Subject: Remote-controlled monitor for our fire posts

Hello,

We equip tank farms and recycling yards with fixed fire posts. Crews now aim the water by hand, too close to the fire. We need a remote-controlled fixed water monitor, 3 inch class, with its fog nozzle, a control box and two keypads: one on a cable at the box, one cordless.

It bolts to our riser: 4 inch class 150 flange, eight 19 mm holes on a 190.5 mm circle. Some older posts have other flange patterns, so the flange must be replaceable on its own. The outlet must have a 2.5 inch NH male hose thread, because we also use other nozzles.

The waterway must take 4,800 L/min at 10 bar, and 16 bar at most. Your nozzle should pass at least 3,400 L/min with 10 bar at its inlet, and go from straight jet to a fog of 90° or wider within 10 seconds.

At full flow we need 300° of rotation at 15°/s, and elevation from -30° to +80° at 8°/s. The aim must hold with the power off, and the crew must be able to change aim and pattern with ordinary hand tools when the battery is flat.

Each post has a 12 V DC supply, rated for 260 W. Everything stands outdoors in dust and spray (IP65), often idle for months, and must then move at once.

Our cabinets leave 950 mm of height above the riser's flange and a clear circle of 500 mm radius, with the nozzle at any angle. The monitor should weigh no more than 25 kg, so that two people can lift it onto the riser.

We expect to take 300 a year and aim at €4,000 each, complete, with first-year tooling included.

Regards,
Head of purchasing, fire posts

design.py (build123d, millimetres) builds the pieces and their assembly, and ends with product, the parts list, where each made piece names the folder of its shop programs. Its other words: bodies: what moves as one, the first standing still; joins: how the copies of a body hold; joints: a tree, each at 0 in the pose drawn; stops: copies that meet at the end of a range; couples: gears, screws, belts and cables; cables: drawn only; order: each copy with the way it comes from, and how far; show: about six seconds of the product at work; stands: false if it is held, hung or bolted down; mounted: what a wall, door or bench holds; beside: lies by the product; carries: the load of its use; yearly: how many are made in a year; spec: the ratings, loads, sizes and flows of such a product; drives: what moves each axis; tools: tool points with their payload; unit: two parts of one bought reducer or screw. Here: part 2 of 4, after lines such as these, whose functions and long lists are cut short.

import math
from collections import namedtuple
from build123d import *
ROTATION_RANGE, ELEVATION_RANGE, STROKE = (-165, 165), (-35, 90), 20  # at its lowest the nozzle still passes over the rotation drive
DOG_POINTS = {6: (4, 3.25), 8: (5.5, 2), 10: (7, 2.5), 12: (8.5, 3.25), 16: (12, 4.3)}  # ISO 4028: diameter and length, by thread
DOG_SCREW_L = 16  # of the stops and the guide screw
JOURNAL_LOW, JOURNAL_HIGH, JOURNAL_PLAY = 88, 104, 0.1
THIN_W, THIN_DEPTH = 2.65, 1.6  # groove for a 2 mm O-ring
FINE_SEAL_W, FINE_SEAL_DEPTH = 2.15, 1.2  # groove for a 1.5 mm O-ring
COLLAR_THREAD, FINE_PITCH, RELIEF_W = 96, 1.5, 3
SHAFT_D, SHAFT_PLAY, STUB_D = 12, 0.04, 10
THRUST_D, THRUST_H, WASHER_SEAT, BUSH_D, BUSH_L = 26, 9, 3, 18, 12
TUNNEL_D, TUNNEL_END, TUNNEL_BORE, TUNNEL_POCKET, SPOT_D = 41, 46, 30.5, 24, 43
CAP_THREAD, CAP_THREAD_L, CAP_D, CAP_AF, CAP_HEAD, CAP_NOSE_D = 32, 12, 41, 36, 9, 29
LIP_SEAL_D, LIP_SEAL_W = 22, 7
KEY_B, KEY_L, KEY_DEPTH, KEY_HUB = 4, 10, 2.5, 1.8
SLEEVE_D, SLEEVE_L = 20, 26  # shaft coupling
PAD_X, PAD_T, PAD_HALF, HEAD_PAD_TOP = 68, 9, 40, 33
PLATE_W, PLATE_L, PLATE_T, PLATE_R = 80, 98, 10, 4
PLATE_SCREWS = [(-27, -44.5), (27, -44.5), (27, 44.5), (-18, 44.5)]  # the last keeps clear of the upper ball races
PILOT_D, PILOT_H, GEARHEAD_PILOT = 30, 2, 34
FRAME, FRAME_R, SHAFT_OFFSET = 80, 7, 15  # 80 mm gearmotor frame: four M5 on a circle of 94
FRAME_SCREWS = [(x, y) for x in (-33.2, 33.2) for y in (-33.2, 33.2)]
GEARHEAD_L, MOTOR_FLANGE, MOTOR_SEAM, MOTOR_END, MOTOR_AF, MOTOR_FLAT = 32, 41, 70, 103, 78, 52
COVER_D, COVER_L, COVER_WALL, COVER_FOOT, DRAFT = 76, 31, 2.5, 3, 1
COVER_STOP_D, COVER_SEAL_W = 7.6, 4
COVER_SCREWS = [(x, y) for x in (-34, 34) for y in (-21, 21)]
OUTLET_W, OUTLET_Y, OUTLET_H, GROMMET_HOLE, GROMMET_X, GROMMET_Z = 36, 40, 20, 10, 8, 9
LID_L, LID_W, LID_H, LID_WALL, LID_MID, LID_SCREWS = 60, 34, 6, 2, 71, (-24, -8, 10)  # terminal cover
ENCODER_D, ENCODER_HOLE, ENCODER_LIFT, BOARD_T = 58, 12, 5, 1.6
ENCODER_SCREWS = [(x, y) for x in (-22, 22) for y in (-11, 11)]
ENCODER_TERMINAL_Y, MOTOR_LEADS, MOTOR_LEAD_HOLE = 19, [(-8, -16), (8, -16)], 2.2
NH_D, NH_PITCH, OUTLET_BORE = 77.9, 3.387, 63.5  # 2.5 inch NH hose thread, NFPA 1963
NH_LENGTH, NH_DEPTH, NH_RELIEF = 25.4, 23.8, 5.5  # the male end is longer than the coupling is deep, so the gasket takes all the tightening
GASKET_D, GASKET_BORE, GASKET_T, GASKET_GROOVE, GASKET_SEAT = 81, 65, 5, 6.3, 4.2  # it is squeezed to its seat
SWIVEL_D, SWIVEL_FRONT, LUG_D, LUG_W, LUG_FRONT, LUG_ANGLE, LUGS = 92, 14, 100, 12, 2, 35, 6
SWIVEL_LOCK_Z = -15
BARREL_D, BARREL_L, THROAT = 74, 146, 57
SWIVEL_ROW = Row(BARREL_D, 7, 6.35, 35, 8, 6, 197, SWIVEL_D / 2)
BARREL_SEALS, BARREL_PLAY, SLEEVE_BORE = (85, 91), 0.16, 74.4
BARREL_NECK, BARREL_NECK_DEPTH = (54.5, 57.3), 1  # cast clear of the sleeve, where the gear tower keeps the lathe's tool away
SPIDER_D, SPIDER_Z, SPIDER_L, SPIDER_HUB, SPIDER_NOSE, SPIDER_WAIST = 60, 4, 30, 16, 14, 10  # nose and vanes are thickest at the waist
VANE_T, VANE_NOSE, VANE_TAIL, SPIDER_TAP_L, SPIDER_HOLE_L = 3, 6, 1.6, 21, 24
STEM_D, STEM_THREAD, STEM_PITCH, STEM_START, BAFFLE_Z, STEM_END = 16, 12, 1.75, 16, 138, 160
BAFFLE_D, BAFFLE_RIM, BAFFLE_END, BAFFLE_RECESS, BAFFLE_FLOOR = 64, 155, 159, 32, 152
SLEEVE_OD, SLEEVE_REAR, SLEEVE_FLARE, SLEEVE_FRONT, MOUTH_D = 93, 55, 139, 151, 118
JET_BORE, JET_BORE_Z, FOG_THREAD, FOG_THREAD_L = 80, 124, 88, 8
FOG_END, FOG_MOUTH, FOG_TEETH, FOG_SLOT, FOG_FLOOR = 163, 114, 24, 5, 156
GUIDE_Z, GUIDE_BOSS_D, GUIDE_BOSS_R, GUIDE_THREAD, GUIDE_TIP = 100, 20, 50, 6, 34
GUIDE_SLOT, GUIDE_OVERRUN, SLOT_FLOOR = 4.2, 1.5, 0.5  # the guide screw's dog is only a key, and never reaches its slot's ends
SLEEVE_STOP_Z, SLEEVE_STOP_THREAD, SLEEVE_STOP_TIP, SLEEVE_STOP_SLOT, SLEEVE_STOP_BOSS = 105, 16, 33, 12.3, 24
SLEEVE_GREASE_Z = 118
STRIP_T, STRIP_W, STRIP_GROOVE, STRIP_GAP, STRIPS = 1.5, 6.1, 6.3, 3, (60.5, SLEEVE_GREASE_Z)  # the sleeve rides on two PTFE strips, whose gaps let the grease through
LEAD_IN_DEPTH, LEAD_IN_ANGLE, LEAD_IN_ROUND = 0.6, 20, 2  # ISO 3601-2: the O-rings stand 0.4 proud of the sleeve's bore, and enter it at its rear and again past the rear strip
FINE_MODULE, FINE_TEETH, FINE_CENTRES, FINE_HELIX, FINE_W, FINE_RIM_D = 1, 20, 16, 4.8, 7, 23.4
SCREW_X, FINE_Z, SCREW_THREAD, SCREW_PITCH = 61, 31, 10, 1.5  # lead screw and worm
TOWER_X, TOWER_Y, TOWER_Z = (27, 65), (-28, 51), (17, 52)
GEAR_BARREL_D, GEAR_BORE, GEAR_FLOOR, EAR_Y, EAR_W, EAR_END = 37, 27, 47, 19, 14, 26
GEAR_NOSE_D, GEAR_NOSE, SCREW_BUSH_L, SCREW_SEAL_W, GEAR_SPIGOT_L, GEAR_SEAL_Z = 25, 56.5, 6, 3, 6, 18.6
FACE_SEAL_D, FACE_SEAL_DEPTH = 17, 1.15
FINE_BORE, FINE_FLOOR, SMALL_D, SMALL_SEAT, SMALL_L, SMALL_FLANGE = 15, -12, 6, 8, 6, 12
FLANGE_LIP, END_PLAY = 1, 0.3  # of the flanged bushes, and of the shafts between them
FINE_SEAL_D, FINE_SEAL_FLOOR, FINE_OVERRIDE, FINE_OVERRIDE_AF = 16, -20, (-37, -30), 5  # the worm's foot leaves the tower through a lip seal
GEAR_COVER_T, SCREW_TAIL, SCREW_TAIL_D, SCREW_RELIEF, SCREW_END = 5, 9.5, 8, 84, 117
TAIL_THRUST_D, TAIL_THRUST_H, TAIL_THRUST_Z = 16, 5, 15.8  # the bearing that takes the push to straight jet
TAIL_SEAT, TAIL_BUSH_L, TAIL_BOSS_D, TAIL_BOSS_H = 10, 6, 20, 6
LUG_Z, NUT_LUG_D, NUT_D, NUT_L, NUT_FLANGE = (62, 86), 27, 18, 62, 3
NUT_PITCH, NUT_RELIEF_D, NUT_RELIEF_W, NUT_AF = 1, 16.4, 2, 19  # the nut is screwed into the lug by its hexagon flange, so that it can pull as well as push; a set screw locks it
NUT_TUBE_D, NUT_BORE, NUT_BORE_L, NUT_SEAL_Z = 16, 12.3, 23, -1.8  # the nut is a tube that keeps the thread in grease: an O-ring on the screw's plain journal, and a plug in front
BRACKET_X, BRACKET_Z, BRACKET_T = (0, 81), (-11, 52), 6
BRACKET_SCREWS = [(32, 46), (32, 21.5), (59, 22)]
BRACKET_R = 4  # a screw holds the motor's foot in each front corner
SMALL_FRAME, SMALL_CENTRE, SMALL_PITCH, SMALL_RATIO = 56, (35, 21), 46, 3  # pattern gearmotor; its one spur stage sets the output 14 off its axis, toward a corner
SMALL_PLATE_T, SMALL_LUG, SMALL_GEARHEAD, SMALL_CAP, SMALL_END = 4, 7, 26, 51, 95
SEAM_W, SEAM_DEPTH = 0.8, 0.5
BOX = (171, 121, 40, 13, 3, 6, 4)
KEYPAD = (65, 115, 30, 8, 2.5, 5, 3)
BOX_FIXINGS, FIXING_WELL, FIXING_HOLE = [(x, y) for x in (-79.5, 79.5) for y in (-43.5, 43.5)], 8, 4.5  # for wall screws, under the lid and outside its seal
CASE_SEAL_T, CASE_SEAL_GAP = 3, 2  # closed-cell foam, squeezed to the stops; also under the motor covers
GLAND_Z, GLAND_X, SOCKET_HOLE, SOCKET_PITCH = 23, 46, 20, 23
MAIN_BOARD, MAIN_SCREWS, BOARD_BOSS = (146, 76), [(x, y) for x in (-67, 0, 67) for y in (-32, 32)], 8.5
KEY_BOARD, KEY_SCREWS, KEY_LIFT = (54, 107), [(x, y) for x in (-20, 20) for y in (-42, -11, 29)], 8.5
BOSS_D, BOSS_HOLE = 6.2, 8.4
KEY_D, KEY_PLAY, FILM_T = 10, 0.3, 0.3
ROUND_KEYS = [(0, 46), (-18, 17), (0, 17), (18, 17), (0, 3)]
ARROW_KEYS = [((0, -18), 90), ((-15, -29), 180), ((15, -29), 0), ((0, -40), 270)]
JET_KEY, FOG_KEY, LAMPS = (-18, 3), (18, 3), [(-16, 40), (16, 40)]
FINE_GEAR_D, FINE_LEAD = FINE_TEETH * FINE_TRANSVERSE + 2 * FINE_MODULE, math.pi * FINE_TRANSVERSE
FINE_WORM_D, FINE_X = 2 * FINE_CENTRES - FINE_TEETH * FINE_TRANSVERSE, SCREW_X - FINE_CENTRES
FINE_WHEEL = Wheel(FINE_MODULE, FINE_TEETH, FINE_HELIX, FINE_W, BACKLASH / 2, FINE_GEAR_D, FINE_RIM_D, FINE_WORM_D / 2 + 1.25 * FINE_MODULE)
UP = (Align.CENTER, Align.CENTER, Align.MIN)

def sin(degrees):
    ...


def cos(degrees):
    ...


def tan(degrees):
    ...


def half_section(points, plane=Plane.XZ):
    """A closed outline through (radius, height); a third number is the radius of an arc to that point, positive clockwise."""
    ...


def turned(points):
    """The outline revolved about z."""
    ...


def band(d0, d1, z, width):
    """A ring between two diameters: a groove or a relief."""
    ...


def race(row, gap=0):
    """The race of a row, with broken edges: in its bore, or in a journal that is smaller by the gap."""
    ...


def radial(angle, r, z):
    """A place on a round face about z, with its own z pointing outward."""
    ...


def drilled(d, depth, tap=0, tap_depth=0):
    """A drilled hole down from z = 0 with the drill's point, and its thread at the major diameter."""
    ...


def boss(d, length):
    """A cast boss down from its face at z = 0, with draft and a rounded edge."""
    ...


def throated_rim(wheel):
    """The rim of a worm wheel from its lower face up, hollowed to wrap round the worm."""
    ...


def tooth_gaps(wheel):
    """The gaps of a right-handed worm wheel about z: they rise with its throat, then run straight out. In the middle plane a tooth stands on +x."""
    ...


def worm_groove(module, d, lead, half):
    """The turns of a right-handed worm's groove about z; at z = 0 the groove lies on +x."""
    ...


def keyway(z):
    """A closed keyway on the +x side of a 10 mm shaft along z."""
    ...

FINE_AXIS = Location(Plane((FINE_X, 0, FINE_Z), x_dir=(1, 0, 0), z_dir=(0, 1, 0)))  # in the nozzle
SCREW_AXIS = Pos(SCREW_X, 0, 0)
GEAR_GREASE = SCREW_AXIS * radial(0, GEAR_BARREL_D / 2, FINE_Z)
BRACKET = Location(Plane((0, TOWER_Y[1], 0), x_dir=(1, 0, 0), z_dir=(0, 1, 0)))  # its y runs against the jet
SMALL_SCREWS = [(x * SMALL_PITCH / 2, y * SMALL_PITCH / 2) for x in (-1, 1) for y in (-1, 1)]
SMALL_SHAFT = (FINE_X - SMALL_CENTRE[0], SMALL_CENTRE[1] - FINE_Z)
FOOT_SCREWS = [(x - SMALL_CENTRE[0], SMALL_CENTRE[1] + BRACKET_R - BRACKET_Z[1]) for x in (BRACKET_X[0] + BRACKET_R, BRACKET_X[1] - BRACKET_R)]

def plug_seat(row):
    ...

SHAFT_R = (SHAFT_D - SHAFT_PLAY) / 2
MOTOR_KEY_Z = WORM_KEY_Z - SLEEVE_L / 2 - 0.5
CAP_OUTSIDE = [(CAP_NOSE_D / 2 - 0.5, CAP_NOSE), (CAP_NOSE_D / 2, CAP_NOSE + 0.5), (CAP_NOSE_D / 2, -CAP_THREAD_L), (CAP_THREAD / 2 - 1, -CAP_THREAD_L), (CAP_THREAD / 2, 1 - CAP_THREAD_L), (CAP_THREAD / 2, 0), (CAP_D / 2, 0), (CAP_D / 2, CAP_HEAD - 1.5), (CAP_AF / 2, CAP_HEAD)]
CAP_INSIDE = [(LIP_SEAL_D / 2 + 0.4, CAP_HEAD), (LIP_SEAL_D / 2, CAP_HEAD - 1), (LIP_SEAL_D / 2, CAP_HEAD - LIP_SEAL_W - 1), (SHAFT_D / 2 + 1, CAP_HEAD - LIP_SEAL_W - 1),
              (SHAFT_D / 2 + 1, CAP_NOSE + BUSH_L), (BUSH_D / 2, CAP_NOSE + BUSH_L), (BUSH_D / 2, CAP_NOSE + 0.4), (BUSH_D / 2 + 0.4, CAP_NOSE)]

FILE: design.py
def make_worm_cap():
    with BuildPart() as cap:
        revolve(half_section([*CAP_OUTSIDE, *CAP_INSIDE]), Axis.Z)
        add(band(CAP_THREAD - 2.4, CAP_THREAD + 1, -RELIEF_W, RELIEF_W), mode=Mode.SUBTRACT)
        with BuildSketch(Plane.XY.offset(2)):
            Circle(CAP_D)
            RegularPolygon(CAP_AF / 2, 6, major_radius=False, mode=Mode.SUBTRACT)
        extrude(amount=CAP_HEAD, mode=Mode.SUBTRACT)
    return cap.part


def make_shaft_coupling():
    with BuildPart() as sleeve:
        Cylinder(SLEEVE_D / 2, SLEEVE_L, align=UP)
        Cylinder(STUB_D / 2, SLEEVE_L, align=UP, mode=Mode.SUBTRACT)
        chamfer(sleeve.edges().filter_by(GeomType.CIRCLE), 0.5)
        Box(STUB_D / 2 + KEY_HUB, KEY_B, SLEEVE_L, align=(Align.MIN, Align.CENTER, Align.MIN), mode=Mode.SUBTRACT)
    return sleeve.part


def make_motor_plate():
    with BuildPart() as plate:
        with BuildSketch():
            RectangleRounded(PLATE_W, PLATE_L, PLATE_R)
        extrude(amount=-PLATE_T)
        with BuildSketch(Plane.XY.offset(-PLATE_T)):  # pilot in the pad
            with Locations((0, -SHAFT_OFFSET)):
                Circle(PILOT_D / 2 - 0.03)
        extrude(amount=-PILOT_H)
        with Locations((0, -SHAFT_OFFSET)):
            CounterBoreHole(TUNNEL_POCKET / 2, GEARHEAD_PILOT / 2, PILOT_H + 0.5)
        with Locations(*PLATE_SCREWS):
            Hole(5.5 / 2)
        with Locations(*FRAME_SCREWS):
            Hole(5 / 2)
    return plate.part


def cone(d, height, draft=DRAFT):
    """A round body with draft, standing on z = 0; a negative draft widens it."""
    return Solid.make_cone(d / 2, d / 2 - height * tan(draft), height)


def block(length, width, radius, height, draft=DRAFT):
    """A round-cornered body with draft, standing on z = 0."""
    with BuildPart() as body:
        with BuildSketch():
            RectangleRounded(length, width, radius)
        extrude(amount=height, taper=draft)
    return body.part


def cover_body(wall=0):
    """The outside of the motor cover, or with a wall the room inside it."""
    with BuildPart() as body:
        add(cone(COVER_D - 2 * wall, COVER_L - wall))
        fillet(body.edges().sort_by(Axis.Z)[-1], 1.5)
        add(Pos(0, OUTLET_Y - 10, 0) * block(OUTLET_W - 2 * wall, 20 - 2 * wall, 4 - wall, OUTLET_H - wall))
        add([Pos(x, y, 0) * cone(9.5 + 2 * wall, COVER_L, -DRAFT) for x, y in COVER_SCREWS], mode=Mode.SUBTRACT)
    return body.part


def motor_cover_moulding():
    with BuildPart() as cover:
        add(cover_body())
        add([Pos(x, y, 0) * cone(10.5, COVER_FOOT) for x, y in COVER_SCREWS])
        add([Pos(side * (COVER_D / 2 - 1.2), y, 0) * block(4, 2.6, 0.8, COVER_L - 2, 0.6) for side in (-1, 1) for y in (-9, -3, 3, 9)])
        add([Location((x, y, 0), (180, 0, 0)) * cone(COVER_STOP_D, CASE_SEAL_GAP) for x, y in COVER_SCREWS])  # stops for the seal
        add(cover_body(COVER_WALL), mode=Mode.SUBTRACT)
        with Locations(*[(x, y, COVER_FOOT) for x, y in COVER_SCREWS]):
            Hole(4.4 / 2, COVER_FOOT + CASE_SEAL_GAP)
    return cover.part


GROMMETS = [Location(Plane((x, OUTLET_Y - GROMMET_Z * tan(DRAFT), GROMMET_Z), x_dir=(1, 0, 0), z_dir=(0, cos(DRAFT), sin(DRAFT)))) for x in (-GROMMET_X, GROMMET_X)]


def make_motor_cover():
    with BuildPart() as cover:
        add(motor_cover_moulding())
        with Locations(*GROMMETS):
            Cylinder(GROMMET_HOLE / 2, 3 * COVER_WALL, mode=Mode.SUBTRACT)
    return cover.part


def cover_outline(inset):
    """The rim of the motor cover, inside the stops."""
    with BuildSketch() as outline:
        Circle(COVER_D / 2 - inset)
        with Locations((0, OUTLET_Y - 10)):
            RectangleRounded(OUTLET_W - 2 * inset, 20 - 2 * inset, 4 - inset / 2)
        with Locations(*COVER_SCREWS):
            Circle(COVER_STOP_D / 2 + 0.2 + inset, mode=Mode.SUBTRACT)
    return outline.sketch


def make_cover_seal():
    with BuildPart() as seal:
        with BuildSketch():
            add(cover_outline(0))
            add(cover_outline(COVER_SEAL_W), mode=Mode.SUBTRACT)
            Rectangle(MOTOR_AF, MOTOR_AF, mode=Mode.INTERSECT)  # it ends flush with the motor's case, clear of the gate's scar on the cover's outlet
        extrude(amount=CASE_SEAL_T)
    return seal.part


def terminal_room():
    with BuildPart() as room:
        add(block(LID_W - 2 * LID_WALL, LID_L - 2 * LID_WALL, 1.5, LID_H - LID_WALL))
        fillet(room.faces().sort_by(Axis.Z)[-1].edges(), 0.8)
        add([Pos(0, y, 0) * cone(6.4, LID_H, -DRAFT) for y in LID_SCREWS], mode=Mode.SUBTRACT)
    return room.part


def make_terminal_cover():
    with BuildPart() as cover:
        add(block(LID_W, LID_L, 3, LID_H))
        fillet(cover.faces().sort_by(Axis.Z)[-1].edges(), 1.5)
        add(terminal_room(), mode=Mode.SUBTRACT)
        with Locations(*[(0, y, LID_H) for y in LID_SCREWS]):
            Hole(3.3 / 2)
    return cover.part


def make_encoder_board():
    with BuildPart() as board:
        with BuildSketch():
            Circle(ENCODER_D / 2)
            Circle(ENCODER_HOLE / 2, mode=Mode.SUBTRACT)
            with Locations(*ENCODER_SCREWS):
                Circle(3.2 / 2, mode=Mode.SUBTRACT)
            with Locations(*MOTOR_LEADS):
                Circle(MOTOR_LEAD_HOLE / 2, mode=Mode.SUBTRACT)
        extrude(amount=BOARD_T)
    return board.part


# ---- Nozzle

BARREL_R = (BARREL_D - BARREL_PLAY) / 2
SWIVEL_OUTSIDE = [(LUG_D / 2 - 1, -NH_DEPTH), (LUG_D / 2, 1 - NH_DEPTH), (LUG_D / 2, LUG_FRONT - 2), (SWIVEL_D / 2 - 0.3, LUG_FRONT), (SWIVEL_D / 2 - 0.3, SWIVEL_FRONT - 2), (SWIVEL_D / 2 - 2.3, SWIVEL_FRONT, -2)]
LUG_FILLET = 5.5


def lug_outline():
    with BuildSketch() as outline:
        Circle(SWIVEL_D / 2)
        with PolarLocations(LUG_D / 2, LUGS, LUG_ANGLE):
            Rectangle(LUG_D - SWIVEL_D + 8, LUG_W)
        fillet([v for v in outline.vertices() if math.hypot(v.X, v.Y) < LUG_D / 2], LUG_FILLET)
    return outline.sketch


def make_nozzle_coupling():
    inside = [(BARREL_D / 2 + 0.5, SWIVEL_FRONT), (BARREL_D / 2, SWIVEL_FRONT - 0.5), (BARREL_D / 2, 0), (GASKET_D / 2 + 0.5, 0), (GASKET_D / 2 + 0.5, -GASKET_GROOVE), (NH_D / 2, -GASKET_GROOVE), (NH_D / 2, 1 - NH_DEPTH), (NH_D / 2 + 1, -NH_DEPTH)]
    with BuildPart() as coupling:
        revolve(half_section([*SWIVEL_OUTSIDE, *inside]), Axis.Z)
        with BuildSketch(Plane.XY.offset(-NH_DEPTH)):
            Circle(LUG_D)
            add(lug_outline(), mode=Mode.SUBTRACT)
        extrude(amount=LUG_FRONT + NH_DEPTH, mode=Mode.SUBTRACT)
        add(race(SWIVEL_ROW), mode=Mode.SUBTRACT)
        add([plug_seat(SWIVEL_ROW) * drilled(SWIVEL_ROW.plug, 10), radial(LUG_ANGLE + 60, LUG_D / 2, SWIVEL_LOCK_Z) * drilled(6, 13)], mode=Mode.SUBTRACT)
    return coupling.part


def make_coupling_gasket():
    with BuildPart() as gasket:
        with BuildSketch():
            Circle(GASKET_D / 2)
            Circle(GASKET_BORE / 2, mode=Mode.SUBTRACT)
        extrude(amount=GASKET_T)
    return gasket.part


def tower(x0, x1, low, high, rear, front):
    """A block of the gear tower, drafted both ways from the parting at y = 0."""
    middle = Location(Plane(((x0 + x1) / 2, 0, (rear + front) / 2), x_dir=(1, 0, 0), z_dir=(0, 1, 0)))
    return middle * (block(x1 - x0, front - rear, 4, high) + Rot(180, 0, 0) * block(x1 - x0, front - rear, 4, -low))


def nozzle_casting(stock=0):
    """The nozzle body before it is bored. The rear and top of its gear tower are milled."""
    rear, front, r = TOWER_Z[0] - 2, TOWER_Z[1] + 1, BARREL_R + stock
    neck = [(BARREL_R, front + 0.5), *[(BARREL_R - BARREL_NECK_DEPTH, z) for z in (BARREL_NECK[0], BARREL_NECK[1] - 0.5)], (BARREL_R, BARREL_NECK[1] + 0.5)]
    waist = [(r, SWIVEL_FRONT - 3), (BARREL_R, SWIVEL_FRONT), *neck, (r, BARREL_NECK[1] + 3)] if stock else neck
    with BuildPart() as casting:
        revolve(half_section([(0, -stock), (r - 0.7, -stock), (r, 0.7 - stock), *waist, (r, BARREL_L + stock - 1.5), (r - 0.8, BARREL_L + stock), (0, BARREL_L + stock)]), Axis.Z)
        add(tower(*TOWER_X, TOWER_Y[0], TOWER_Y[1] + stock, TOWER_Z[0] - 0.5, front))
        add(tower(SCREW_X - 13, SCREW_X + EAR_W / 2 + 1, -EAR_END, EAR_END, rear, front - 1))
        add(SCREW_AXIS * turned([(0, rear), (GEAR_BARREL_D / 2 - 2, rear + 0.6), (GEAR_BARREL_D / 2, rear + 3), (GEAR_BARREL_D / 2, front - 4), (GEAR_BARREL_D / 2 - 3, front - 1),
                                 (GEAR_NOSE_D / 2, front - 0.5), (GEAR_NOSE_D / 2 - 0.5, GEAR_NOSE - 0.3), (0, GEAR_NOSE + 0.5)]))
    return casting.part


THROAT_INSIDE = [(OUTLET_BORE / 2, 0), (SPIDER_D / 2, SPIDER_Z), (SPIDER_D / 2, SPIDER_Z + SPIDER_L), (THROAT / 2, SPIDER_Z + SPIDER_L), (THROAT / 2, BARREL_L - 4), (THROAT / 2 + 6, BARREL_L)]
GEAR_COVER_SCREWS = [(0, -EAR_Y), (0, EAR_Y)]
SEAT_X, SEAT_Y, GEAR_LEAD_IN = (SCREW_X - 20, SCREW_X + 22), 28, 0.7  # the milled seat of the gear cover
Slot = namedtuple("Slot", "angle z length width tip")  # in the barrel, for a dog of the sleeve
SLOTS = [Slot(180, GUIDE_Z + STROKE / 2, STROKE + 2 * GUIDE_OVERRUN, GUIDE_SLOT, GUIDE_TIP), Slot(270, SLEEVE_STOP_Z + STROKE / 2, STROKE + DOG_POINTS[SLEEVE_STOP_THREAD][0] - SLEEVE_STOP_SLOT, SLEEVE_STOP_SLOT, SLEEVE_STOP_TIP)]


def make_nozzle_body():
    with BuildPart() as body:
        add(nozzle_casting())
        revolve(half_section([(0, 0), *THROAT_INSIDE, (0, BARREL_L)]), Axis.Z, mode=Mode.SUBTRACT)
        add([race(SWIVEL_ROW, BARREL_PLAY), *[band(SLEEVE_BORE - 2 * THIN_DEPTH, BARREL_D + 1, z, THIN_W) for z in BARREL_SEALS]], mode=Mode.SUBTRACT)
        for slot in SLOTS:
            with BuildSketch(radial(slot.angle, slot.tip - SLOT_FLOOR, slot.z)):
                SlotCenterToCenter(slot.length, slot.width)
            extrude(amount=10, mode=Mode.SUBTRACT)
        with BuildSketch(Plane.XY.offset(TOWER_Z[0])):
            with Locations((sum(SEAT_X) / 2, 0)):
                Rectangle(SEAT_X[1] - SEAT_X[0], 4 * SEAT_Y)
        extrude(amount=-5, mode=Mode.SUBTRACT)
        add(SCREW_AXIS * turned([(0, TOWER_Z[0]), (GEAR_BORE / 2 + GEAR_LEAD_IN, TOWER_Z[0]), (GEAR_BORE / 2, TOWER_Z[0] + 1.2), (GEAR_BORE / 2, GEAR_FLOOR - WASHER_SEAT), (THRUST_D / 2, GEAR_FLOOR - WASHER_SEAT),
                                 (THRUST_D / 2, GEAR_FLOOR), (BUSH_D / 2, GEAR_FLOOR), (BUSH_D / 2, GEAR_NOSE + 1), (0, GEAR_NOSE + 1)]), mode=Mode.SUBTRACT)
        add(GEAR_GREASE * drilled(6, 7), mode=Mode.SUBTRACT)
        add(FINE_AXIS * turned([(0, TOWER_Y[0] - 1), (FINE_SEAL_D / 2 + 1.5, TOWER_Y[0] - 1), (FINE_SEAL_D / 2, TOWER_Y[0] + 0.5), (FINE_SEAL_D / 2, FINE_SEAL_FLOOR), (SMALL_SEAT / 2, FINE_SEAL_FLOOR),
                                (SMALL_SEAT / 2, FINE_FLOOR), (FINE_BORE / 2, FINE_FLOOR), (FINE_BORE / 2, TOWER_Y[1]), (0, TOWER_Y[1])]), mode=Mode.SUBTRACT)
        add([BRACKET * Pos(x, -z, 0) * drilled(3.3, 11, 4, 9) for x, z in BRACKET_SCREWS], mode=Mode.SUBTRACT)
        add([SCREW_AXIS * Pos(x, y, TOWER_Z[0]) * Rot(180, 0, 0) * drilled(3.3, 10, 4, 8) for x, y in GEAR_COVER_SCREWS], mode=Mode.SUBTRACT)
    return body.part


SLEEVE_STOP_SEAT = radial(SLOTS[1].angle, SLEEVE_STOP_TIP + DOG_SCREW_L, SLEEVE_STOP_Z)


def sleeve_casting(stock=0):
    """The pattern sleeve before it is bored."""
    r, rear, front = SLEEVE_OD / 2, SLEEVE_REAR - stock, SLEEVE_FRONT + stock
    lug_rear, lug_r = LUG_Z[0] - stock, NUT_LUG_D / 2
    with BuildPart() as casting:
        revolve(half_section([(0, rear), (r - 2, rear), (r, SLEEVE_REAR + 2), (r, SLEEVE_FLARE - 2), (r + 3, SLEEVE_FLARE + 2.5, 5), (MOUTH_D / 2 - 2, SLEEVE_FLARE + 6), (MOUTH_D / 2, SLEEVE_FLARE + 9, -3.2), (MOUTH_D / 2, front), (0, front)]), Axis.Z)
        add([*[radial(angle, GUIDE_BOSS_R, GUIDE_Z) * boss(GUIDE_BOSS_D, 8) for angle in (90, 180)], SLEEVE_STOP_SEAT * boss(SLEEVE_STOP_BOSS, 8)])
        fillet(casting.edges(Select.NEW), 2)
        add(tower(r - 6, SCREW_X, -8, 8, LUG_Z[0] + 1, LUG_Z[1] - 1))
        fillet(casting.edges(Select.NEW), 3)
        add(SCREW_AXIS * turned([(0, lug_rear), (lug_r, lug_rear + stock / 4), (lug_r, LUG_Z[1] - 2), (lug_r - 2, LUG_Z[1]), (0, LUG_Z[1] + 1)]))
    return casting.part


def lead_in(z):
    """The cone that leads the O-rings into the sleeve's bore, from its wide end at z, rounded into the bore."""
    r, rise = SLEEVE_BORE / 2, LEAD_IN_ROUND * (1 - cos(LEAD_IN_ANGLE))
    end = z + (LEAD_IN_DEPTH - rise) / tan(LEAD_IN_ANGLE)
    return [(r + LEAD_IN_DEPTH, z), (r + rise, end), (r, end + LEAD_IN_ROUND * sin(LEAD_IN_ANGLE), LEAD_IN_ROUND)]


LEAD_INS = [lead_in(SLEEVE_REAR), lead_in(STRIPS[0] + STRIP_GROOVE / 2)]
SLEEVE_INSIDE = [(FOG_THREAD / 2 + 0.5, SLEEVE_FRONT), (FOG_THREAD / 2, SLEEVE_FRONT - 0.5), (FOG_THREAD / 2, SLEEVE_FRONT - FOG_THREAD_L - RELIEF_W), (JET_BORE / 2, SLEEVE_FRONT - FOG_THREAD_L - RELIEF_W),
                 (JET_BORE / 2, JET_BORE_Z + 2), (SLEEVE_BORE / 2, JET_BORE_Z), (SLEEVE_BORE / 2, SLEEVE_REAR)]
NUT_LOCK = SCREW_AXIS * radial(0, NUT_LUG_D / 2, sum(LUG_Z) / 2)


def make_pattern_sleeve():
    with BuildPart() as sleeve:
        add(sleeve_casting())
        revolve(half_section([(0, SLEEVE_FRONT), *SLEEVE_INSIDE, (0, SLEEVE_REAR)]), Axis.Z, mode=Mode.SUBTRACT)
        add(band(FOG_THREAD - 2, FOG_THREAD + 0.6, SLEEVE_FRONT - FOG_THREAD_L - RELIEF_W, RELIEF_W), mode=Mode.SUBTRACT)
        add([band(BARREL_D, BARREL_D + 2 * STRIP_T, z - STRIP_GROOVE / 2, STRIP_GROOVE) for z in STRIPS], mode=Mode.SUBTRACT)
        add([turned([(0, cone[0][1]), *cone, (0, cone[-1][1])]) for cone in LEAD_INS], mode=Mode.SUBTRACT)
        add(SCREW_AXIS * Pos(0, 0, LUG_Z[0] - 1) * Solid.make_cylinder(NUT_D / 2, LUG_Z[1] - LUG_Z[0] + 3), mode=Mode.SUBTRACT)
        add([radial(180, GUIDE_BOSS_R, GUIDE_Z) * drilled(GUIDE_THREAD, 15), SLEEVE_STOP_SEAT * drilled(SLEEVE_STOP_THREAD, 15), radial(180, SLEEVE_OD / 2, SLEEVE_GREASE_Z) * drilled(6, 12), NUT_LOCK * drilled(4, 7)], mode=Mode.SUBTRACT)
    return sleeve.part


FOG_REAR = SLEEVE_FRONT - FOG_THREAD_L - 2
FOG_OUTSIDE = [(FOG_THREAD / 2 - 1, FOG_REAR), (FOG_THREAD / 2, FOG_REAR + 1), (FOG_THREAD / 2, SLEEVE_FRONT), (MOUTH_D / 2, SLEEVE_FRONT), (MOUTH_D / 2, FOG_END - 1), (MOUTH_D / 2 - 1, FOG_END)]
FOG_INSIDE = [(FOG_MOUTH / 2, FOG_END), (JET_BORE / 2, SLEEVE_FRONT), (JET_BORE / 2, FOG_REAR)]
FOG_SLOT_R = (43, 52)


def make_fog_ring():
    with BuildPart() as ring:
        revolve(half_section([*FOG_OUTSIDE, *FOG_INSIDE]), Axis.Z)
        add(band(FOG_THREAD - 2.4, FOG_THREAD + 1, SLEEVE_FRONT - 2.5, 2.5), mode=Mode.SUBTRACT)
        with BuildSketch(Plane.XY.offset(FOG_FLOOR)):  # the slots leave teeth that break up the cone
            with PolarLocations(sum(FOG_SLOT_R) / 2, FOG_TEETH):
                SlotCenterToCenter(FOG_SLOT_R[1] - FOG_SLOT_R[0], FOG_SLOT)
        extrude(amount=FOG_END - FOG_FLOOR, mode=Mode.SUBTRACT)
    return ring.part


SPIDER_R = SPIDER_D / 2 + 0.025  # pressed into the body, 0.08 tight in its anodised seat; the water pushes it onto its shoulder
SPIDER_OUTSIDE = [(SPIDER_R - 0.4, SPIDER_L), (SPIDER_R, SPIDER_L - 0.4), (SPIDER_R, 0)]


def spider_casting(stock=0):
    """A thin ring, three vanes with round noses and tapered tails, and a hub with a bullet's nose."""
    outside, tail = [(SPIDER_R + stock, SPIDER_L + stock), (SPIDER_R + stock, 0)] if stock else SPIDER_OUTSIDE, SPIDER_L - 1 - SPIDER_WAIST
    with BuildPart() as casting:
        revolve(half_section([*outside, (SPIDER_R - 0.6, 0), (THROAT / 2, SPIDER_WAIST - VANE_NOSE), (THROAT / 2, SPIDER_L + stock)]), Axis.Z)
        with BuildSketch(Plane.XZ * Pos(0, SPIDER_WAIST)):
            Ellipse(SPIDER_HUB / 2, SPIDER_NOSE)
            Rectangle(SPIDER_HUB, SPIDER_L + stock - SPIDER_WAIST, align=(Align.CENTER, Align.MIN))
            split(bisect_by=Plane.YZ)
        revolve(axis=Axis.Z)
        for angle in (90, 210, 330):
            with BuildSketch(radial(angle, SPIDER_HUB / 2 - 2, SPIDER_WAIST)):
                Ellipse(VANE_NOSE, VANE_T / 2)
                split(bisect_by=Plane.YZ, keep=Keep.BOTTOM)
                Polygon((0, -VANE_T / 2), (tail, -VANE_TAIL / 2), (tail, VANE_TAIL / 2), (0, VANE_T / 2), align=None)
            extrude(amount=(THROAT - SPIDER_HUB) / 2 + 2.5, dir=(cos(angle), sin(angle), 0))
    return casting.part


def make_spider():
    with BuildPart() as spider:
        add(spider_casting())
        add(Pos(0, 0, SPIDER_L) * drilled(10.2, SPIDER_HOLE_L, STEM_THREAD, SPIDER_TAP_L), mode=Mode.SUBTRACT)
    return spider.part


STEM_SHOULDER = SPIDER_Z + SPIDER_L

def make_stem():
    r = STEM_THREAD / 2
    with BuildPart() as stem:
        revolve(half_section([(0, STEM_START), (r - 1.2, STEM_START), (r, STEM_START + 1.2), (r, STEM_SHOULDER), (STEM_D / 2, STEM_SHOULDER), (STEM_D / 2, BAFFLE_Z), (r, BAFFLE_Z), (r, STEM_END - 1.2), (r - 1.2, STEM_END), (0, STEM_END)]), Axis.Z)
        add([band(STEM_THREAD - 2.6, STEM_THREAD + 1, z, RELIEF_W) for z in (STEM_SHOULDER - RELIEF_W, BAFFLE_Z)], mode=Mode.SUBTRACT)
    return stem.part


BAFFLE_OUTSIDE = [(STEM_D / 2 + 1, BAFFLE_Z), (STEM_D / 2 + 7, BAFFLE_Z + 7), (BAFFLE_D / 2, BAFFLE_RIM), (BAFFLE_D / 2, BAFFLE_END - 0.5), (BAFFLE_D / 2 - 0.5, BAFFLE_END)]


def make_baffle():
    with BuildPart() as baffle:
        revolve(half_section([(STEM_THREAD / 2, BAFFLE_Z), *BAFFLE_OUTSIDE, (BAFFLE_RECESS / 2, BAFFLE_END), (BAFFLE_RECESS / 2, BAFFLE_FLOOR), (STEM_THREAD / 2, BAFFLE_FLOOR)]), Axis.Z)
    return baffle.part


# ---- Pattern drive

SMALL_R = (SMALL_D - SHAFT_PLAY) / 2
FINE_HALF, FINE_SHANK, FINE_TOP, FINE_FLAT = 8, 9, TOWER_Y[1] + BRACKET_T + 12, 2.5
FINE_LOW, FINE_HIGH, FINE_TIP_R = FINE_FLOOR + FLANGE_LIP + END_PLAY / 2, TOWER_Y[1] - FLANGE_LIP - END_PLAY / 2, FINE_WORM_D / 2 + FINE_MODULE  # its shoulders, at the flanges of the bushes
FINE_FOOT = [(SMALL_R - 0.4, FINE_OVERRIDE[0]), (SMALL_R, FINE_OVERRIDE[0] + 0.4), (SMALL_R, FINE_LOW), (FINE_SHANK / 2, FINE_LOW), (FINE_SHANK / 2, -FINE_HALF), (FINE_TIP_R - 1, -FINE_HALF), (FINE_TIP_R, 1 - FINE_HALF)]
FINE_HEAD = [(SMALL_R - 0.4, FINE_TOP), (SMALL_R, FINE_TOP - 0.4), (SMALL_R, FINE_HIGH), (FINE_SHANK / 2, FINE_HIGH), (FINE_SHANK / 2, FINE_HALF), (FINE_TIP_R - 1, FINE_HALF), (FINE_TIP_R, FINE_HALF - 1)]


def make_pattern_worm():
    with BuildPart() as worm:
        revolve(half_section([(0, FINE_FOOT[0][1]), *FINE_FOOT, *FINE_HEAD[::-1], (0, FINE_TOP)]), Axis.Z)
        for turn in worm_groove(FINE_MODULE, FINE_WORM_D, FINE_LEAD, FINE_HALF):
            add(turn, mode=Mode.SUBTRACT)
        with Locations((FINE_FLAT, 0, FINE_TOP)):  # the flat that the gearmotor's hollow shaft drives
            Box(2, SMALL_D, 12, align=(Align.MIN, Align.CENTER, Align.MAX), mode=Mode.SUBTRACT)
        with BuildSketch(Plane.XY.offset(FINE_OVERRIDE[0])):  # hexagon for a nut driver, to set the pattern by hand
            Circle(SMALL_D)
            RegularPolygon(FINE_OVERRIDE_AF / 2, 6, major_radius=False, mode=Mode.SUBTRACT)
        extrude(amount=FINE_OVERRIDE[1] - FINE_OVERRIDE[0], mode=Mode.SUBTRACT)
    return worm.part


WHEEL_HUB_D, WHEEL_HUB_Z, WHEEL_PIN_D = 14, TAIL_THRUST_Z + TAIL_THRUST_H + END_PLAY / 2 - FINE_Z, 3
WHEEL_PIN_Z = (WHEEL_HUB_Z - FINE_W / 2) / 2


def make_pattern_wheel():
    with BuildPart() as wheel:
        revolve(half_section([(SCREW_TAIL_D / 2, WHEEL_HUB_Z), (WHEEL_HUB_D / 2, WHEEL_HUB_Z), (WHEEL_HUB_D / 2, -FINE_W / 2), *throated_rim(FINE_WHEEL), (SCREW_TAIL_D / 2, FINE_W / 2)]), Axis.Z)
        add(tooth_gaps(FINE_WHEEL), mode=Mode.SUBTRACT)
        with Locations((0, 0, WHEEL_PIN_Z)):
            Cylinder(WHEEL_PIN_D / 2, 2 * WHEEL_HUB_D, rotation=(0, 90, 0), mode=Mode.SUBTRACT)
    return wheel.part


TAIL_R, SCREW_COLLAR, SCREW_COLLAR_D = (SCREW_TAIL_D - SHAFT_PLAY) / 2, (FINE_Z + FINE_W / 2, GEAR_FLOOR - THRUST_H), 17.6
SCREW_REAR = [(TAIL_R - 0.4, SCREW_TAIL), (TAIL_R, SCREW_TAIL + 0.4), (TAIL_R, SCREW_COLLAR[0]), (SCREW_COLLAR_D / 2, SCREW_COLLAR[0])]
SCREW_FRONT = [(SCREW_THREAD / 2 - 1, SCREW_END), (SCREW_THREAD / 2, SCREW_END - 1), (SCREW_THREAD / 2, SCREW_RELIEF), (SHAFT_R - 0.6, SCREW_RELIEF), (SHAFT_R, SCREW_RELIEF - 1.2),
               (SHAFT_R, SCREW_COLLAR[1]), (SCREW_COLLAR_D / 2, SCREW_COLLAR[1])]
SCREW_RELIEF_D = SCREW_THREAD - 2.3


def make_lead_screw():
    with BuildPart() as screw:
        revolve(half_section([(0, SCREW_TAIL), *SCREW_REAR, *SCREW_FRONT[::-1], (0, SCREW_END)]), Axis.Z)
        add(band(SCREW_RELIEF_D, SCREW_THREAD + 1, SCREW_RELIEF, RELIEF_W), mode=Mode.SUBTRACT)
        with Locations((0, 0, FINE_Z + WHEEL_PIN_Z)):
            Cylinder(WHEEL_PIN_D / 2, 2 * WHEEL_HUB_D, rotation=(0, 90, 0), mode=Mode.SUBTRACT)
    return screw.part


NUT_FLANGE_D, NUT_SEAT_L, NUT_SEAL_D = 22, LUG_Z[1] - LUG_Z[0], SHAFT_D + 2 * FINE_SEAL_DEPTH
NUT_OUTSIDE = [(NUT_TUBE_D / 2 - 0.5, NUT_L), (NUT_TUBE_D / 2, NUT_L - 0.5), (NUT_TUBE_D / 2, NUT_SEAT_L), (NUT_D / 2, NUT_SEAT_L - 1), (NUT_D / 2, 0), (NUT_FLANGE_D / 2, 0), (NUT_FLANGE_D / 2, -NUT_FLANGE)]
NUT_INSIDE = [(NUT_BORE / 2 + 0.3, -NUT_FLANGE), (NUT_BORE / 2, 0.3 - NUT_FLANGE), (NUT_BORE / 2, NUT_BORE_L), (SCREW_THREAD / 2, NUT_BORE_L), (SCREW_THREAD / 2, NUT_L)]


def make_lead_nut():
    with BuildPart() as nut:
        revolve(half_section([*NUT_OUTSIDE, *NUT_INSIDE]), Axis.Z)
        add([band(NUT_BORE - 1, NUT_SEAL_D, NUT_SEAL_Z, FINE_SEAL_W), band(NUT_RELIEF_D, NUT_D + 1, 0, NUT_RELIEF_W)], mode=Mode.SUBTRACT)
        with BuildSketch():
            Circle(NUT_FLANGE_D)
            RegularPolygon(NUT_AF / 2, 6, major_radius=False, mode=Mode.SUBTRACT)
        extrude(amount=-NUT_FLANGE, mode=Mode.SUBTRACT)
    return nut.part


def gear_cover_outline():
    with BuildSketch() as outline:
        Circle(GEAR_BORE / 2 + 1)
        SlotCenterToCenter(2 * EAR_Y, 11, rotation=90)
        fillet([v for v in outline.vertices() if abs(v.Y) < EAR_Y - 1 and abs(v.Y) > 1], 5.5)
    return outline.sketch


GEAR_COVER_Z, GEAR_COVER_TOP, GEAR_SPIGOT_R = TOWER_Z[0] - GEAR_COVER_T, GEAR_COVER_T + GEAR_SPIGOT_L, (GEAR_BORE - JOURNAL_PLAY) / 2
TAIL_RECESS = GEAR_COVER_Z + GEAR_COVER_TOP - TAIL_THRUST_Z
TAIL_FLOOR = TAIL_RECESS + TAIL_BUSH_L + 1.5
GEAR_SPIGOT = [(GEAR_SPIGOT_R - 0.5, GEAR_COVER_TOP), (GEAR_SPIGOT_R, GEAR_COVER_TOP - 0.8), (GEAR_SPIGOT_R, GEAR_COVER_T)]


def make_gear_cover():
    with BuildPart() as cover:
        extrude(gear_cover_outline(), amount=GEAR_COVER_T)
        revolve(half_section([(0, GEAR_COVER_TOP), *GEAR_SPIGOT, (0, GEAR_COVER_T)]), Axis.Z)
        add(band(GEAR_BORE - 2 * FINE_SEAL_DEPTH, GEAR_BORE, GEAR_SEAL_Z - GEAR_COVER_Z, FINE_SEAL_W), mode=Mode.SUBTRACT)
        with Locations((0, 0, -TAIL_BOSS_H)):
            Cylinder(TAIL_BOSS_D / 2, TAIL_BOSS_H, align=UP)
        with Locations((0, 0, GEAR_COVER_TOP)):  # seats of the thrust bearing and the bush
            CounterBoreHole(TAIL_SEAT / 2, TAIL_THRUST_D / 2, TAIL_RECESS, TAIL_FLOOR)
        with Locations(*GEAR_COVER_SCREWS):
            Cylinder(4.5 / 2, GEAR_COVER_T, align=UP, mode=Mode.SUBTRACT)
    return cover.part


def bracket_outline():
    with BuildSketch() as outline:
        with Locations((sum(BRACKET_X) / 2, -sum(BRACKET_Z) / 2)):
            RectangleRounded(BRACKET_X[1] - BRACKET_X[0], BRACKET_Z[1] - BRACKET_Z[0], BRACKET_R)
    return outline.sketch


FACE_SEALS = [Pos(FINE_X, -FINE_Z, z) for z in (0, BRACKET_T - FACE_SEAL_DEPTH)]


def make_drive_bracket():
    with BuildPart() as bracket:
        extrude(bracket_outline(), amount=BRACKET_T)
        with Locations((FINE_X, -FINE_Z, BRACKET_T)):
            Hole(SMALL_SEAT / 2)
        add([place * band(FACE_SEAL_D, FACE_SEAL_D + 2 * FINE_SEAL_W, 0, FACE_SEAL_DEPTH) for place in FACE_SEALS], mode=Mode.SUBTRACT)
        with Locations(*[(x, -z, BRACKET_T) for x, z in BRACKET_SCREWS]):
            CounterSinkHole(4.5 / 2, 9.2 / 2, counter_sink_angle=90)
        with Locations(*[(SMALL_CENTRE[0] + x, y - SMALL_CENTRE[1], BRACKET_T) for x, y in [*SMALL_SCREWS, *FOOT_SCREWS]]):
            Hole(4 / 2)
    return bracket.part


# ---- Control box and keypads

def corners(size):
    length, width, radius = size[0], size[1], size[5]
    return [(x * (length / 2 - radius), y * (width / 2 - radius)) for x in (-1, 1) for y in (-1, 1)]


def posts(size):
    """Where the seal passes inside a screw."""
    return [*corners(size), *(BOX_FIXINGS if size == BOX else [])]


def shell_room(size, height):
    """The room in half an enclosure that lies open side down on z = 0, between its posts."""
    length, width, _, _, wall, radius, _ = size
    with BuildPart() as room:
        add(block(length - 2 * wall, width - 2 * wall, radius - wall, height - wall))
        fillet(room.faces().sort_by(Axis.Z)[-1].edges(), 1)
        add([Pos(x, y, 0) * cone(2 * radius, height, -DRAFT) for x, y in posts(size)], mode=Mode.SUBTRACT)
    return room.part


def shell(size, height):
    with BuildPart() as half:
        add(block(size[0], size[1], size[5], height))
        fillet(half.faces().sort_by(Axis.Z)[-1].edges(), 1.2)
        add(shell_room(size, height), mode=Mode.SUBTRACT)
    return half.part


def screw_boss(height):
    """A boss for a 2.9 mm screw that cuts its own thread; it stands on z = 0."""
    return cone(BOSS_D, height) - Pos(0, 0, height - BOSS_HOLE) * cone(2.2, BOSS_HOLE, -0.7)


def case(size, bosses=()):
    """The deep half: posts cored from below, a stop for the lid round each moulded-in nut."""
    _, _, height, _, wall, radius, screw = size
    with BuildPart() as half:
        add(Location((0, 0, height), (180, 0, 0)) * shell(size, height))
        add([Pos(x, y, height) * cone(2 * screw + 0.4, CASE_SEAL_GAP) for x, y in corners(size)])
        add([Pos(x, y, 0) * cone(radius + 0.8, height - 2 * screw - 2) for x, y in corners(size)], mode=Mode.SUBTRACT)
        with Locations(*[(x, y, height + CASE_SEAL_GAP) for x, y in corners(size)]):
            Hole(screw / 2, 2 * screw)
        for x, y in bosses:
            add(Pos(x, y, wall - 1) * screw_boss(BOARD_BOSS + 1))
    return half.part


def lid(size):
    height, screw = size[3], size[6]
    with BuildPart() as half:
        add(shell(size, height))
        add([Pos(x, y, LID_SEAT[screw]) * cone(2 * screw + 0.4, height, -DRAFT) for x, y in corners(size)], mode=Mode.SUBTRACT)
        add([Pos(x, y, 0) * cone(screw + 0.6, height) for x, y in corners(size)], mode=Mode.SUBTRACT)
    return half.part


def case_seal(size):
    length, width, _, _, wall, radius, screw = size
    with BuildPart() as seal:
        with BuildSketch():
            RectangleRounded(length, width, radius)
            RectangleRounded(length - 2 * wall - 1, width - 2 * wall - 1, 1, mode=Mode.SUBTRACT)
            with Locations(*posts(size)):
                Circle(radius - 0.1)
                Circle(screw + 0.3, mode=Mode.SUBTRACT)
        extrude(amount=CASE_SEAL_T)
    return seal.part


def wall_place(size, x, side, z=GLAND_Z):
    """A place on the drafted front (side -1) or back (side 1) of a case, with its z pointing outward."""
    y = side * (size[1] / 2 - (size[2] - z) * tan(DRAFT))
    return Location(Plane((x, y, z), x_dir=(1, 0, 0), z_dir=(0, side * cos(DRAFT), -sin(DRAFT))))


LID_SEAT = {4: 6, 3: 4}  # height of the screw's seat in a lid, by thread
SMALL_GLANDS, LARGE_GLAND, SOCKET = [wall_place(BOX, x, -1) for x in (-GLAND_X, GLAND_X)], wall_place(BOX, 0, 1), wall_place(BOX, 0, -1)
SOCKET_SCREWS = [(x * SOCKET_PITCH / 2, y * SOCKET_PITCH / 2) for x in (-1, 1) for y in (-1, 1)]
KEYPAD_GLAND = wall_place(KEYPAD, 0, 1, 14)
BOX_HOLES = [*[(place, 16.5) for place in SMALL_GLANDS], (LARGE_GLAND, 20.5), (SOCKET, SOCKET_HOLE), *[(SOCKET * Pos(x, y), 3.4) for x, y in SOCKET_SCREWS]]
KEYPAD_HOLES = [(KEYPAD_GLAND, 12.5)]


def make_control_box():
    with BuildPart() as box:
        add(case(BOX, MAIN_SCREWS))
        with Locations(*[(x, y, BOX[2]) for x, y in BOX_FIXINGS]):
            CounterBoreHole(FIXING_HOLE / 2, FIXING_WELL / 2, BOX[2] - BOX[4])
        for place, d in BOX_HOLES:
            with Locations(place):
                Cylinder(d / 2, 3 * BOX[4], mode=Mode.SUBTRACT)
    return box.part


def make_box_lid():
    with BuildPart() as cover:
        add(lid(BOX))
        with BuildSketch(Plane.XY.offset(BOX[3])):  # recess for the label
            RectangleRounded(116, 66, 1)
        extrude(amount=-0.4, mode=Mode.SUBTRACT)
    return cover.part


def make_box_seal():
    return case_seal(BOX)


def make_main_board():
    with BuildPart() as board:
        with BuildSketch():
            Rectangle(*MAIN_BOARD)
            with Locations(*MAIN_SCREWS):
                Circle(3.2 / 2, mode=Mode.SUBTRACT)
        extrude(amount=BOARD_T)
    return board.part


def make_handset_case():
    return case(KEYPAD)


def make_keypad_case():
    with BuildPart() as half:
        add(case(KEYPAD))
        for place, d in KEYPAD_HOLES:
            with Locations(place):
                Cylinder(d / 2, 3 * KEYPAD[4], mode=Mode.SUBTRACT)
    return half.part


def make_keypad_seal():
    return case_seal(KEYPAD)


KEY_PLACES = [*ROUND_KEYS, JET_KEY, FOG_KEY, *[at for at, _ in ARROW_KEYS]]
KEY_CEILING = KEYPAD[3] - KEYPAD[4]
KEY_BOARD_Z, LAMP_D, MAT_T = KEY_CEILING - KEY_LIFT - BOARD_T, 5, 1


def key_shapes(grow=0):
    """Five round keys, a bar for jet, a fan for fog and four arrows."""
    with BuildSketch() as cornered:
        with Locations(JET_KEY):
            Rectangle(5, 8)
        with Locations(FOG_KEY):
            Polygon((-5, 3.5), (-2, -3.5), (2, -3.5), (5, 3.5), align=None)
        for at, angle in ARROW_KEYS:
            with Locations(at):
                RegularPolygon(5, 3, rotation=angle)
        offset(amount=1 + grow)
    with BuildSketch() as keys:
        add(cornered.sketch)
        with Locations(*ROUND_KEYS):
            Circle(KEY_D / 2 + grow)
    return keys.sketch


def key_windows():
    with BuildSketch() as windows:
        add(key_shapes(KEY_PLAY))
        with Locations(*LAMPS):
            Circle(LAMP_D / 2 + KEY_PLAY)
    return windows.sketch


def make_keypad_lid():
    with BuildPart() as cover:
        add(lid(KEYPAD))
        add([Location((x, y, KEY_CEILING + 0.5), (180, 0, 0)) * screw_boss(KEY_LIFT + 0.5) for x, y in KEY_SCREWS])
        extrude(key_windows(), amount=KEYPAD[3], dir=(0, 0, 1), mode=Mode.SUBTRACT)
    return cover.part


def notched(length, width, notch):
    """A rectangle with its corners cut away round the keypad's screws."""
    with BuildSketch() as outline:
        Rectangle(length, width)
        with Locations(*corners(KEYPAD)):
            Circle(notch, mode=Mode.SUBTRACT)
    return outline.sketch


def make_key_film():
    with BuildPart() as film:
        with BuildSketch():
            add(notched(KEYPAD[0] - 5, KEYPAD[1] - 5, 5.5))
            add(key_windows(), mode=Mode.SUBTRACT)
        extrude(amount=FILM_T)
    return film.part


MAT_LEGS = [(x, y) for x in (-9, 9) for y in (-48, -10, 10, 30, 50)]
SWITCH_H, SWITCH_GAP, KEY_NOTCH = 4.3, 0.45, 6.5
MAT_GRIP, MAT_RIM, MAT_SQUEEZE = 0.15, 2, 1


def make_key_mat():
    with BuildPart() as mat:
        with BuildSketch():
            add(notched(*KEY_BOARD, KEY_NOTCH))
            for places, d in ((KEY_SCREWS, BOSS_D), (LAMPS, LAMP_D)):  # it grips the bosses and lamps, to keep water out
                with Locations(*places):
                    Circle(d / 2 - MAT_GRIP, mode=Mode.SUBTRACT)
        extrude(amount=-MAT_T)
        with BuildSketch(Plane.XY.offset(MAT_SQUEEZE)):  # this rim is squeezed between board and lid
            add(notched(*KEY_BOARD, KEY_NOTCH))
            add(notched(KEY_BOARD[0] - 2 * MAT_RIM, KEY_BOARD[1] - 2 * MAT_RIM, KEY_NOTCH + MAT_RIM), mode=Mode.SUBTRACT)
        extrude(amount=-KEY_LIFT - MAT_SQUEEZE)
        extrude(key_shapes(), amount=KEYPAD[4] + FILM_T + 0.8, dir=(0, 0, 1))
        add([Location((x, y, -MAT_T), (180, 0, 0)) * cone(3, KEY_LIFT - MAT_T) for x, y in MAT_LEGS])
        add([Location((x, y, -MAT_T), (180, 0, 0)) * cone(3.5, KEY_LIFT - MAT_T - SWITCH_H - SWITCH_GAP) for x, y in KEY_PLACES])  # each presses its switch
    return mat.part


def make_key_board():
    with BuildPart() as board:
        with BuildSketch():
            add(notched(*KEY_BOARD, KEY_NOTCH))
            with Locations(*KEY_SCREWS):
                Circle(3.2 / 2, mode=Mode.SUBTRACT)
        extrude(amount=BOARD_T)
    return board.part


# ---- Bought units

PINION_R, OUTPUT_GEAR = 3.5, (7, 17)
ARMATURE_D, MOTOR_SHAFT = 50, 8
MAGNET_Z = MOTOR_END + ENCODER_LIFT + BOARD_T + 2.5


def make_gearhead_case():
    with BuildPart() as gearhead:
        with BuildSketch():
            RectangleRounded(FRAME, FRAME, FRAME_R)
        extrude(amount=GEARHEAD_L)
        chamfer(gearhead.faces().sort_by(Axis.Z)[-1].edges(), 0.6)
        with BuildSketch(Plane.XY.offset(2)):  # ribbed sides
            with PolarLocations(FRAME / 2, 4):
                with GridLocations(1, 7.5, 1, 7):
                    RectangleRounded(5, 4.5, 1.5)
        extrude(amount=GEARHEAD_L - 9, mode=Mode.SUBTRACT)
        with Locations((0, -SHAFT_OFFSET, -PILOT_H)):
            Cylinder(GEARHEAD_PILOT / 2 - 0.03, PILOT_H, align=UP)
        with Locations((0, -SHAFT_OFFSET, 0)):
            Cylinder(7.04, 12, mode=Mode.SUBTRACT)
        with Locations((0, 0, 6)):
            Cylinder(32, GEARHEAD_L, align=UP, mode=Mode.SUBTRACT)
        with Locations(*[(x, y, GEARHEAD_L) for x, y in FRAME_SCREWS]):
            Hole(5.5 / 2)
    return gearhead.part


def make_gearhead_shaft():
    key, wheel = -MOTOR_KEY_Z - PAD_X - PLATE_T, SHAFT_OFFSET - PINION_R - 0.3
    with BuildPart() as shaft:
        revolve(half_section([(0, key - 6.5), (4.5, key - 6.5), (STUB_D / 2 - 0.02, key - 6), (STUB_D / 2 - 0.02, key + 6.5), (7, key + 6.5), (7, OUTPUT_GEAR[0] - 0.9), (wheel, OUTPUT_GEAR[0] - 0.9), (wheel, OUTPUT_GEAR[1]), (0, OUTPUT_GEAR[1])]), Axis.Z)
        add(keyway(key), mode=Mode.SUBTRACT)
    return shaft.part


def motor_section(across, flat, screws, notch, grooves):
    """A motor's extruded case: a square with its corners cut back for the screws, and finely ribbed sides."""
    with BuildSketch() as section:
        Rectangle(across, across)
        chamfer(section.vertices(), (across - flat) / 2)
        with Locations(*screws):
            Circle(notch, mode=Mode.SUBTRACT)
        with Locations(*[Location((across / 2 * cos(a), across / 2 * sin(a)), a) for a in (0, 180, 270)]):
            with GridLocations(1, 4, 1, grooves):
                Rectangle(2.6, 1.8, mode=Mode.SUBTRACT)
    return section.sketch


LID_PLACE = Location(Plane((0, MOTOR_AF / 2, LID_MID + 1), x_dir=(-1, 0, 0), z_dir=(0, 1, 0)))  # in the drive


def make_axis_motor():
    with BuildPart() as motor:
        with BuildSketch(Plane.XY.offset(GEARHEAD_L)):
            RectangleRounded(FRAME, FRAME, FRAME_R)
        extrude(amount=MOTOR_FLANGE - GEARHEAD_L)
        chamfer(motor.faces().sort_by(Axis.Z)[0].edges(), 0.6)
        for z, top, inset in ((MOTOR_FLANGE, MOTOR_SEAM, 0), (MOTOR_SEAM, MOTOR_SEAM + SEAM_W, SEAM_DEPTH), (MOTOR_SEAM + SEAM_W, MOTOR_END, 0)):  # the case's two halves and their seam
            extrude(Plane.XY.offset(z) * motor_section(MOTOR_AF - 2 * inset, MOTOR_FLAT - inset, FRAME_SCREWS, 6 + inset, 9), amount=top - z)
        with Locations((0, 0, MOTOR_FLANGE + 2)):  # the bore of the magnets
            Cylinder(ARMATURE_D / 2 + 0.6, MOTOR_END - MOTOR_FLANGE - 11, align=UP, mode=Mode.SUBTRACT)
        Cylinder(MOTOR_SHAFT / 2 + 0.03, 3 * MOTOR_END, mode=Mode.SUBTRACT)
        with Locations(*[(x, y, MOTOR_FLANGE) for x, y in FRAME_SCREWS]):
            Hole(5.5 / 2, MOTOR_FLANGE)
        with Locations(*[(x, y, MOTOR_END) for x, y in COVER_SCREWS]):
            Hole(4 / 2, 9)
        with Locations(*[(x, y, MOTOR_END) for x, y in ENCODER_SCREWS]):
            Hole(3 / 2, 7)
        with Locations(*[LID_PLACE * Pos(0, y) for y in LID_SCREWS]):
            Hole(3 / 2, 8)
    return motor.part


def make_axis_armature():
    r, start, end = MOTOR_SHAFT / 2, MOTOR_FLANGE + 2.1, MOTOR_END - 9.1
    with BuildPart() as armature:
        revolve(half_section([(0, OUTPUT_GEAR[0]), (PINION_R, OUTPUT_GEAR[0]), (PINION_R, GEARHEAD_L - 4), (r, GEARHEAD_L - 4), (r, start), (7, start), (7, start + 2), (ARMATURE_D / 2 - 4, start + 2), (ARMATURE_D / 2, start + 7),
                              (ARMATURE_D / 2, end - 15), (ARMATURE_D / 2 - 4, end - 11), (11, end - 11), (11, end - 2), (7, end - 2), (7, end), (r, end), (r, MAGNET_Z + 6), (0, MAGNET_Z + 6)]), Axis.Z)
    return armature.part


def ring(bore, d, length, edge=0):
    with BuildPart() as part:
        Cylinder(d / 2, length, align=UP)
        Cylinder(bore / 2, length, align=UP, mode=Mode.SUBTRACT)
        if edge:
            chamfer(part.edges().filter_by(GeomType.CIRCLE), edge)
    return part.part


def flanged_bush(bore, d, length, flange):
    """The flange lies under z = 0, and length above it."""
    return turned([(bore / 2, -FLANGE_LIP), (flange / 2, -FLANGE_LIP), (flange / 2, 0), (d / 2, 0), (d / 2, length), (bore / 2, length)])


SMALL_CAP_SCREWS = [(x, y) for x in (-24.5, 24.5) for y in (-14, 14)]
SMALL_OUTLET = (0, SMALL_FRAME / 2 + 3, SMALL_END - 20)


def make_pattern_motor():
    with BuildPart() as motor:
        extrude(Pos(-SMALL_CENTRE[0], SMALL_CENTRE[1]) * bracket_outline(), amount=SMALL_PLATE_T)
        with BuildSketch():
            RectangleRounded(SMALL_FRAME, SMALL_FRAME, 5)
        extrude(amount=SMALL_LUG)
        for z, top, inset in ((0, SMALL_GEARHEAD, 0), (SMALL_GEARHEAD, SMALL_GEARHEAD + SEAM_W, SEAM_DEPTH), (SMALL_GEARHEAD + SEAM_W, SMALL_CAP, 0)):  # gearhead, seam and motor
            extrude(Plane.XY.offset(z) * motor_section(SMALL_FRAME - 2 * inset, 38 - inset, SMALL_SCREWS, 4.6 + inset, 5), amount=top - z)
        with BuildSketch(Plane.XY.offset(SMALL_CAP)):  # ribbed end cap
            Circle(SMALL_FRAME / 2 - 1)
            with Locations(*SMALL_CAP_SCREWS):
                Circle(3.6, mode=Mode.SUBTRACT)
            with GridLocations(SMALL_FRAME - 4, 4, 2, 4):
                Rectangle(4, 2.2)
        extrude(amount=SMALL_END - SMALL_CAP)
        with BuildSketch(Plane.XY.offset(SMALL_PLATE_T)):  # terminal cover
            with Locations((0, SMALL_FRAME / 2 - 2)):
                RectangleRounded(24, 10, 2)
        extrude(amount=SMALL_OUTLET[2] + 6 - SMALL_PLATE_T)
        with Locations(*[(x, y, SMALL_LUG) for x, y in SMALL_SCREWS]):
            Hole(4.5 / 2, SMALL_LUG)
        with Locations(*[(x, y, SMALL_PLATE_T) for x, y in FOOT_SCREWS]):
            Hole(4.5 / 2, SMALL_PLATE_T)
        with Locations(*[(x, y, SMALL_CAP) for x, y in SMALL_CAP_SCREWS]):
            Hole(3 / 2, 8)
        with Locations(SMALL_SHAFT):
            Cylinder(6.04, 20.1, align=UP, mode=Mode.SUBTRACT)
    return motor.part


def make_pattern_motor_shaft():
    with BuildPart() as shaft:
        with Locations((0, 0, 0.2)):
            Cylinder(6, 19.8, align=UP)
        Cylinder(SMALL_D / 2, 13, align=UP, mode=Mode.SUBTRACT)
        with Locations((FINE_FLAT + 0.03, 0, 0.2)):
            Box(1.5, SMALL_D - 1, 13, align=(Align.MIN, Align.CENTER, Align.MIN))
    return shaft.part


Thrust = namedtuple("Thrust", "bore d height ball balls")
WORM_THRUST, TAIL_THRUST = Thrust(SHAFT_D, THRUST_D, THRUST_H, 4.762, 11), Thrust(SCREW_TAIL_D, TAIL_THRUST_D, TAIL_THRUST_H, 2.778, 9)


def thrust_washer(size, on_shaft):
    bore, d = (size.bore, size.d - 0.2) if on_shaft else (size.bore + 0.4, size.d)
    with BuildPart() as washer:
        add(ring(bore, d, (size.height - 0.55 * size.ball) / 2))
        with Locations((0, 0, size.height / 2 + 0.02 * size.ball - 0.02)):
            Torus((size.bore + size.d) / 4, 0.52 * size.ball, mode=Mode.SUBTRACT)
    return washer.part


def thrust_balls(size):
    r = (size.bore + size.d) / 4
    with BuildPart() as balls:
        Cylinder(r + 0.58 * size.ball, 0.35 * size.ball)
        Cylinder(r - 0.58 * size.ball, size.height, mode=Mode.SUBTRACT)
        with PolarLocations(r, size.balls):
            Sphere(size.ball / 2)
    return balls.part


def lip_seal(shaft, d, w=LIP_SEAL_W):
    r, h = shaft / 2, (d - shaft) / 2
    case_ring = [(0.93, 0), (1, 0.1), (1, 0.9), (0.93, 1), (0.76, 1), (0.72, 0.95), (0.72, 0.28)]
    lip = [(0.3, 0.28), (0.25, 0.42), (0.36, 0.56), (0.36, 0.88), (0.23, 0.95), (-0.01, 0.72), (0.205, 0.28), (0.22, 0)]
    return turned([*[(r + a * h, b * w) for a, b in case_ring], *[(r + a * w, b * w) for a, b in lip]])
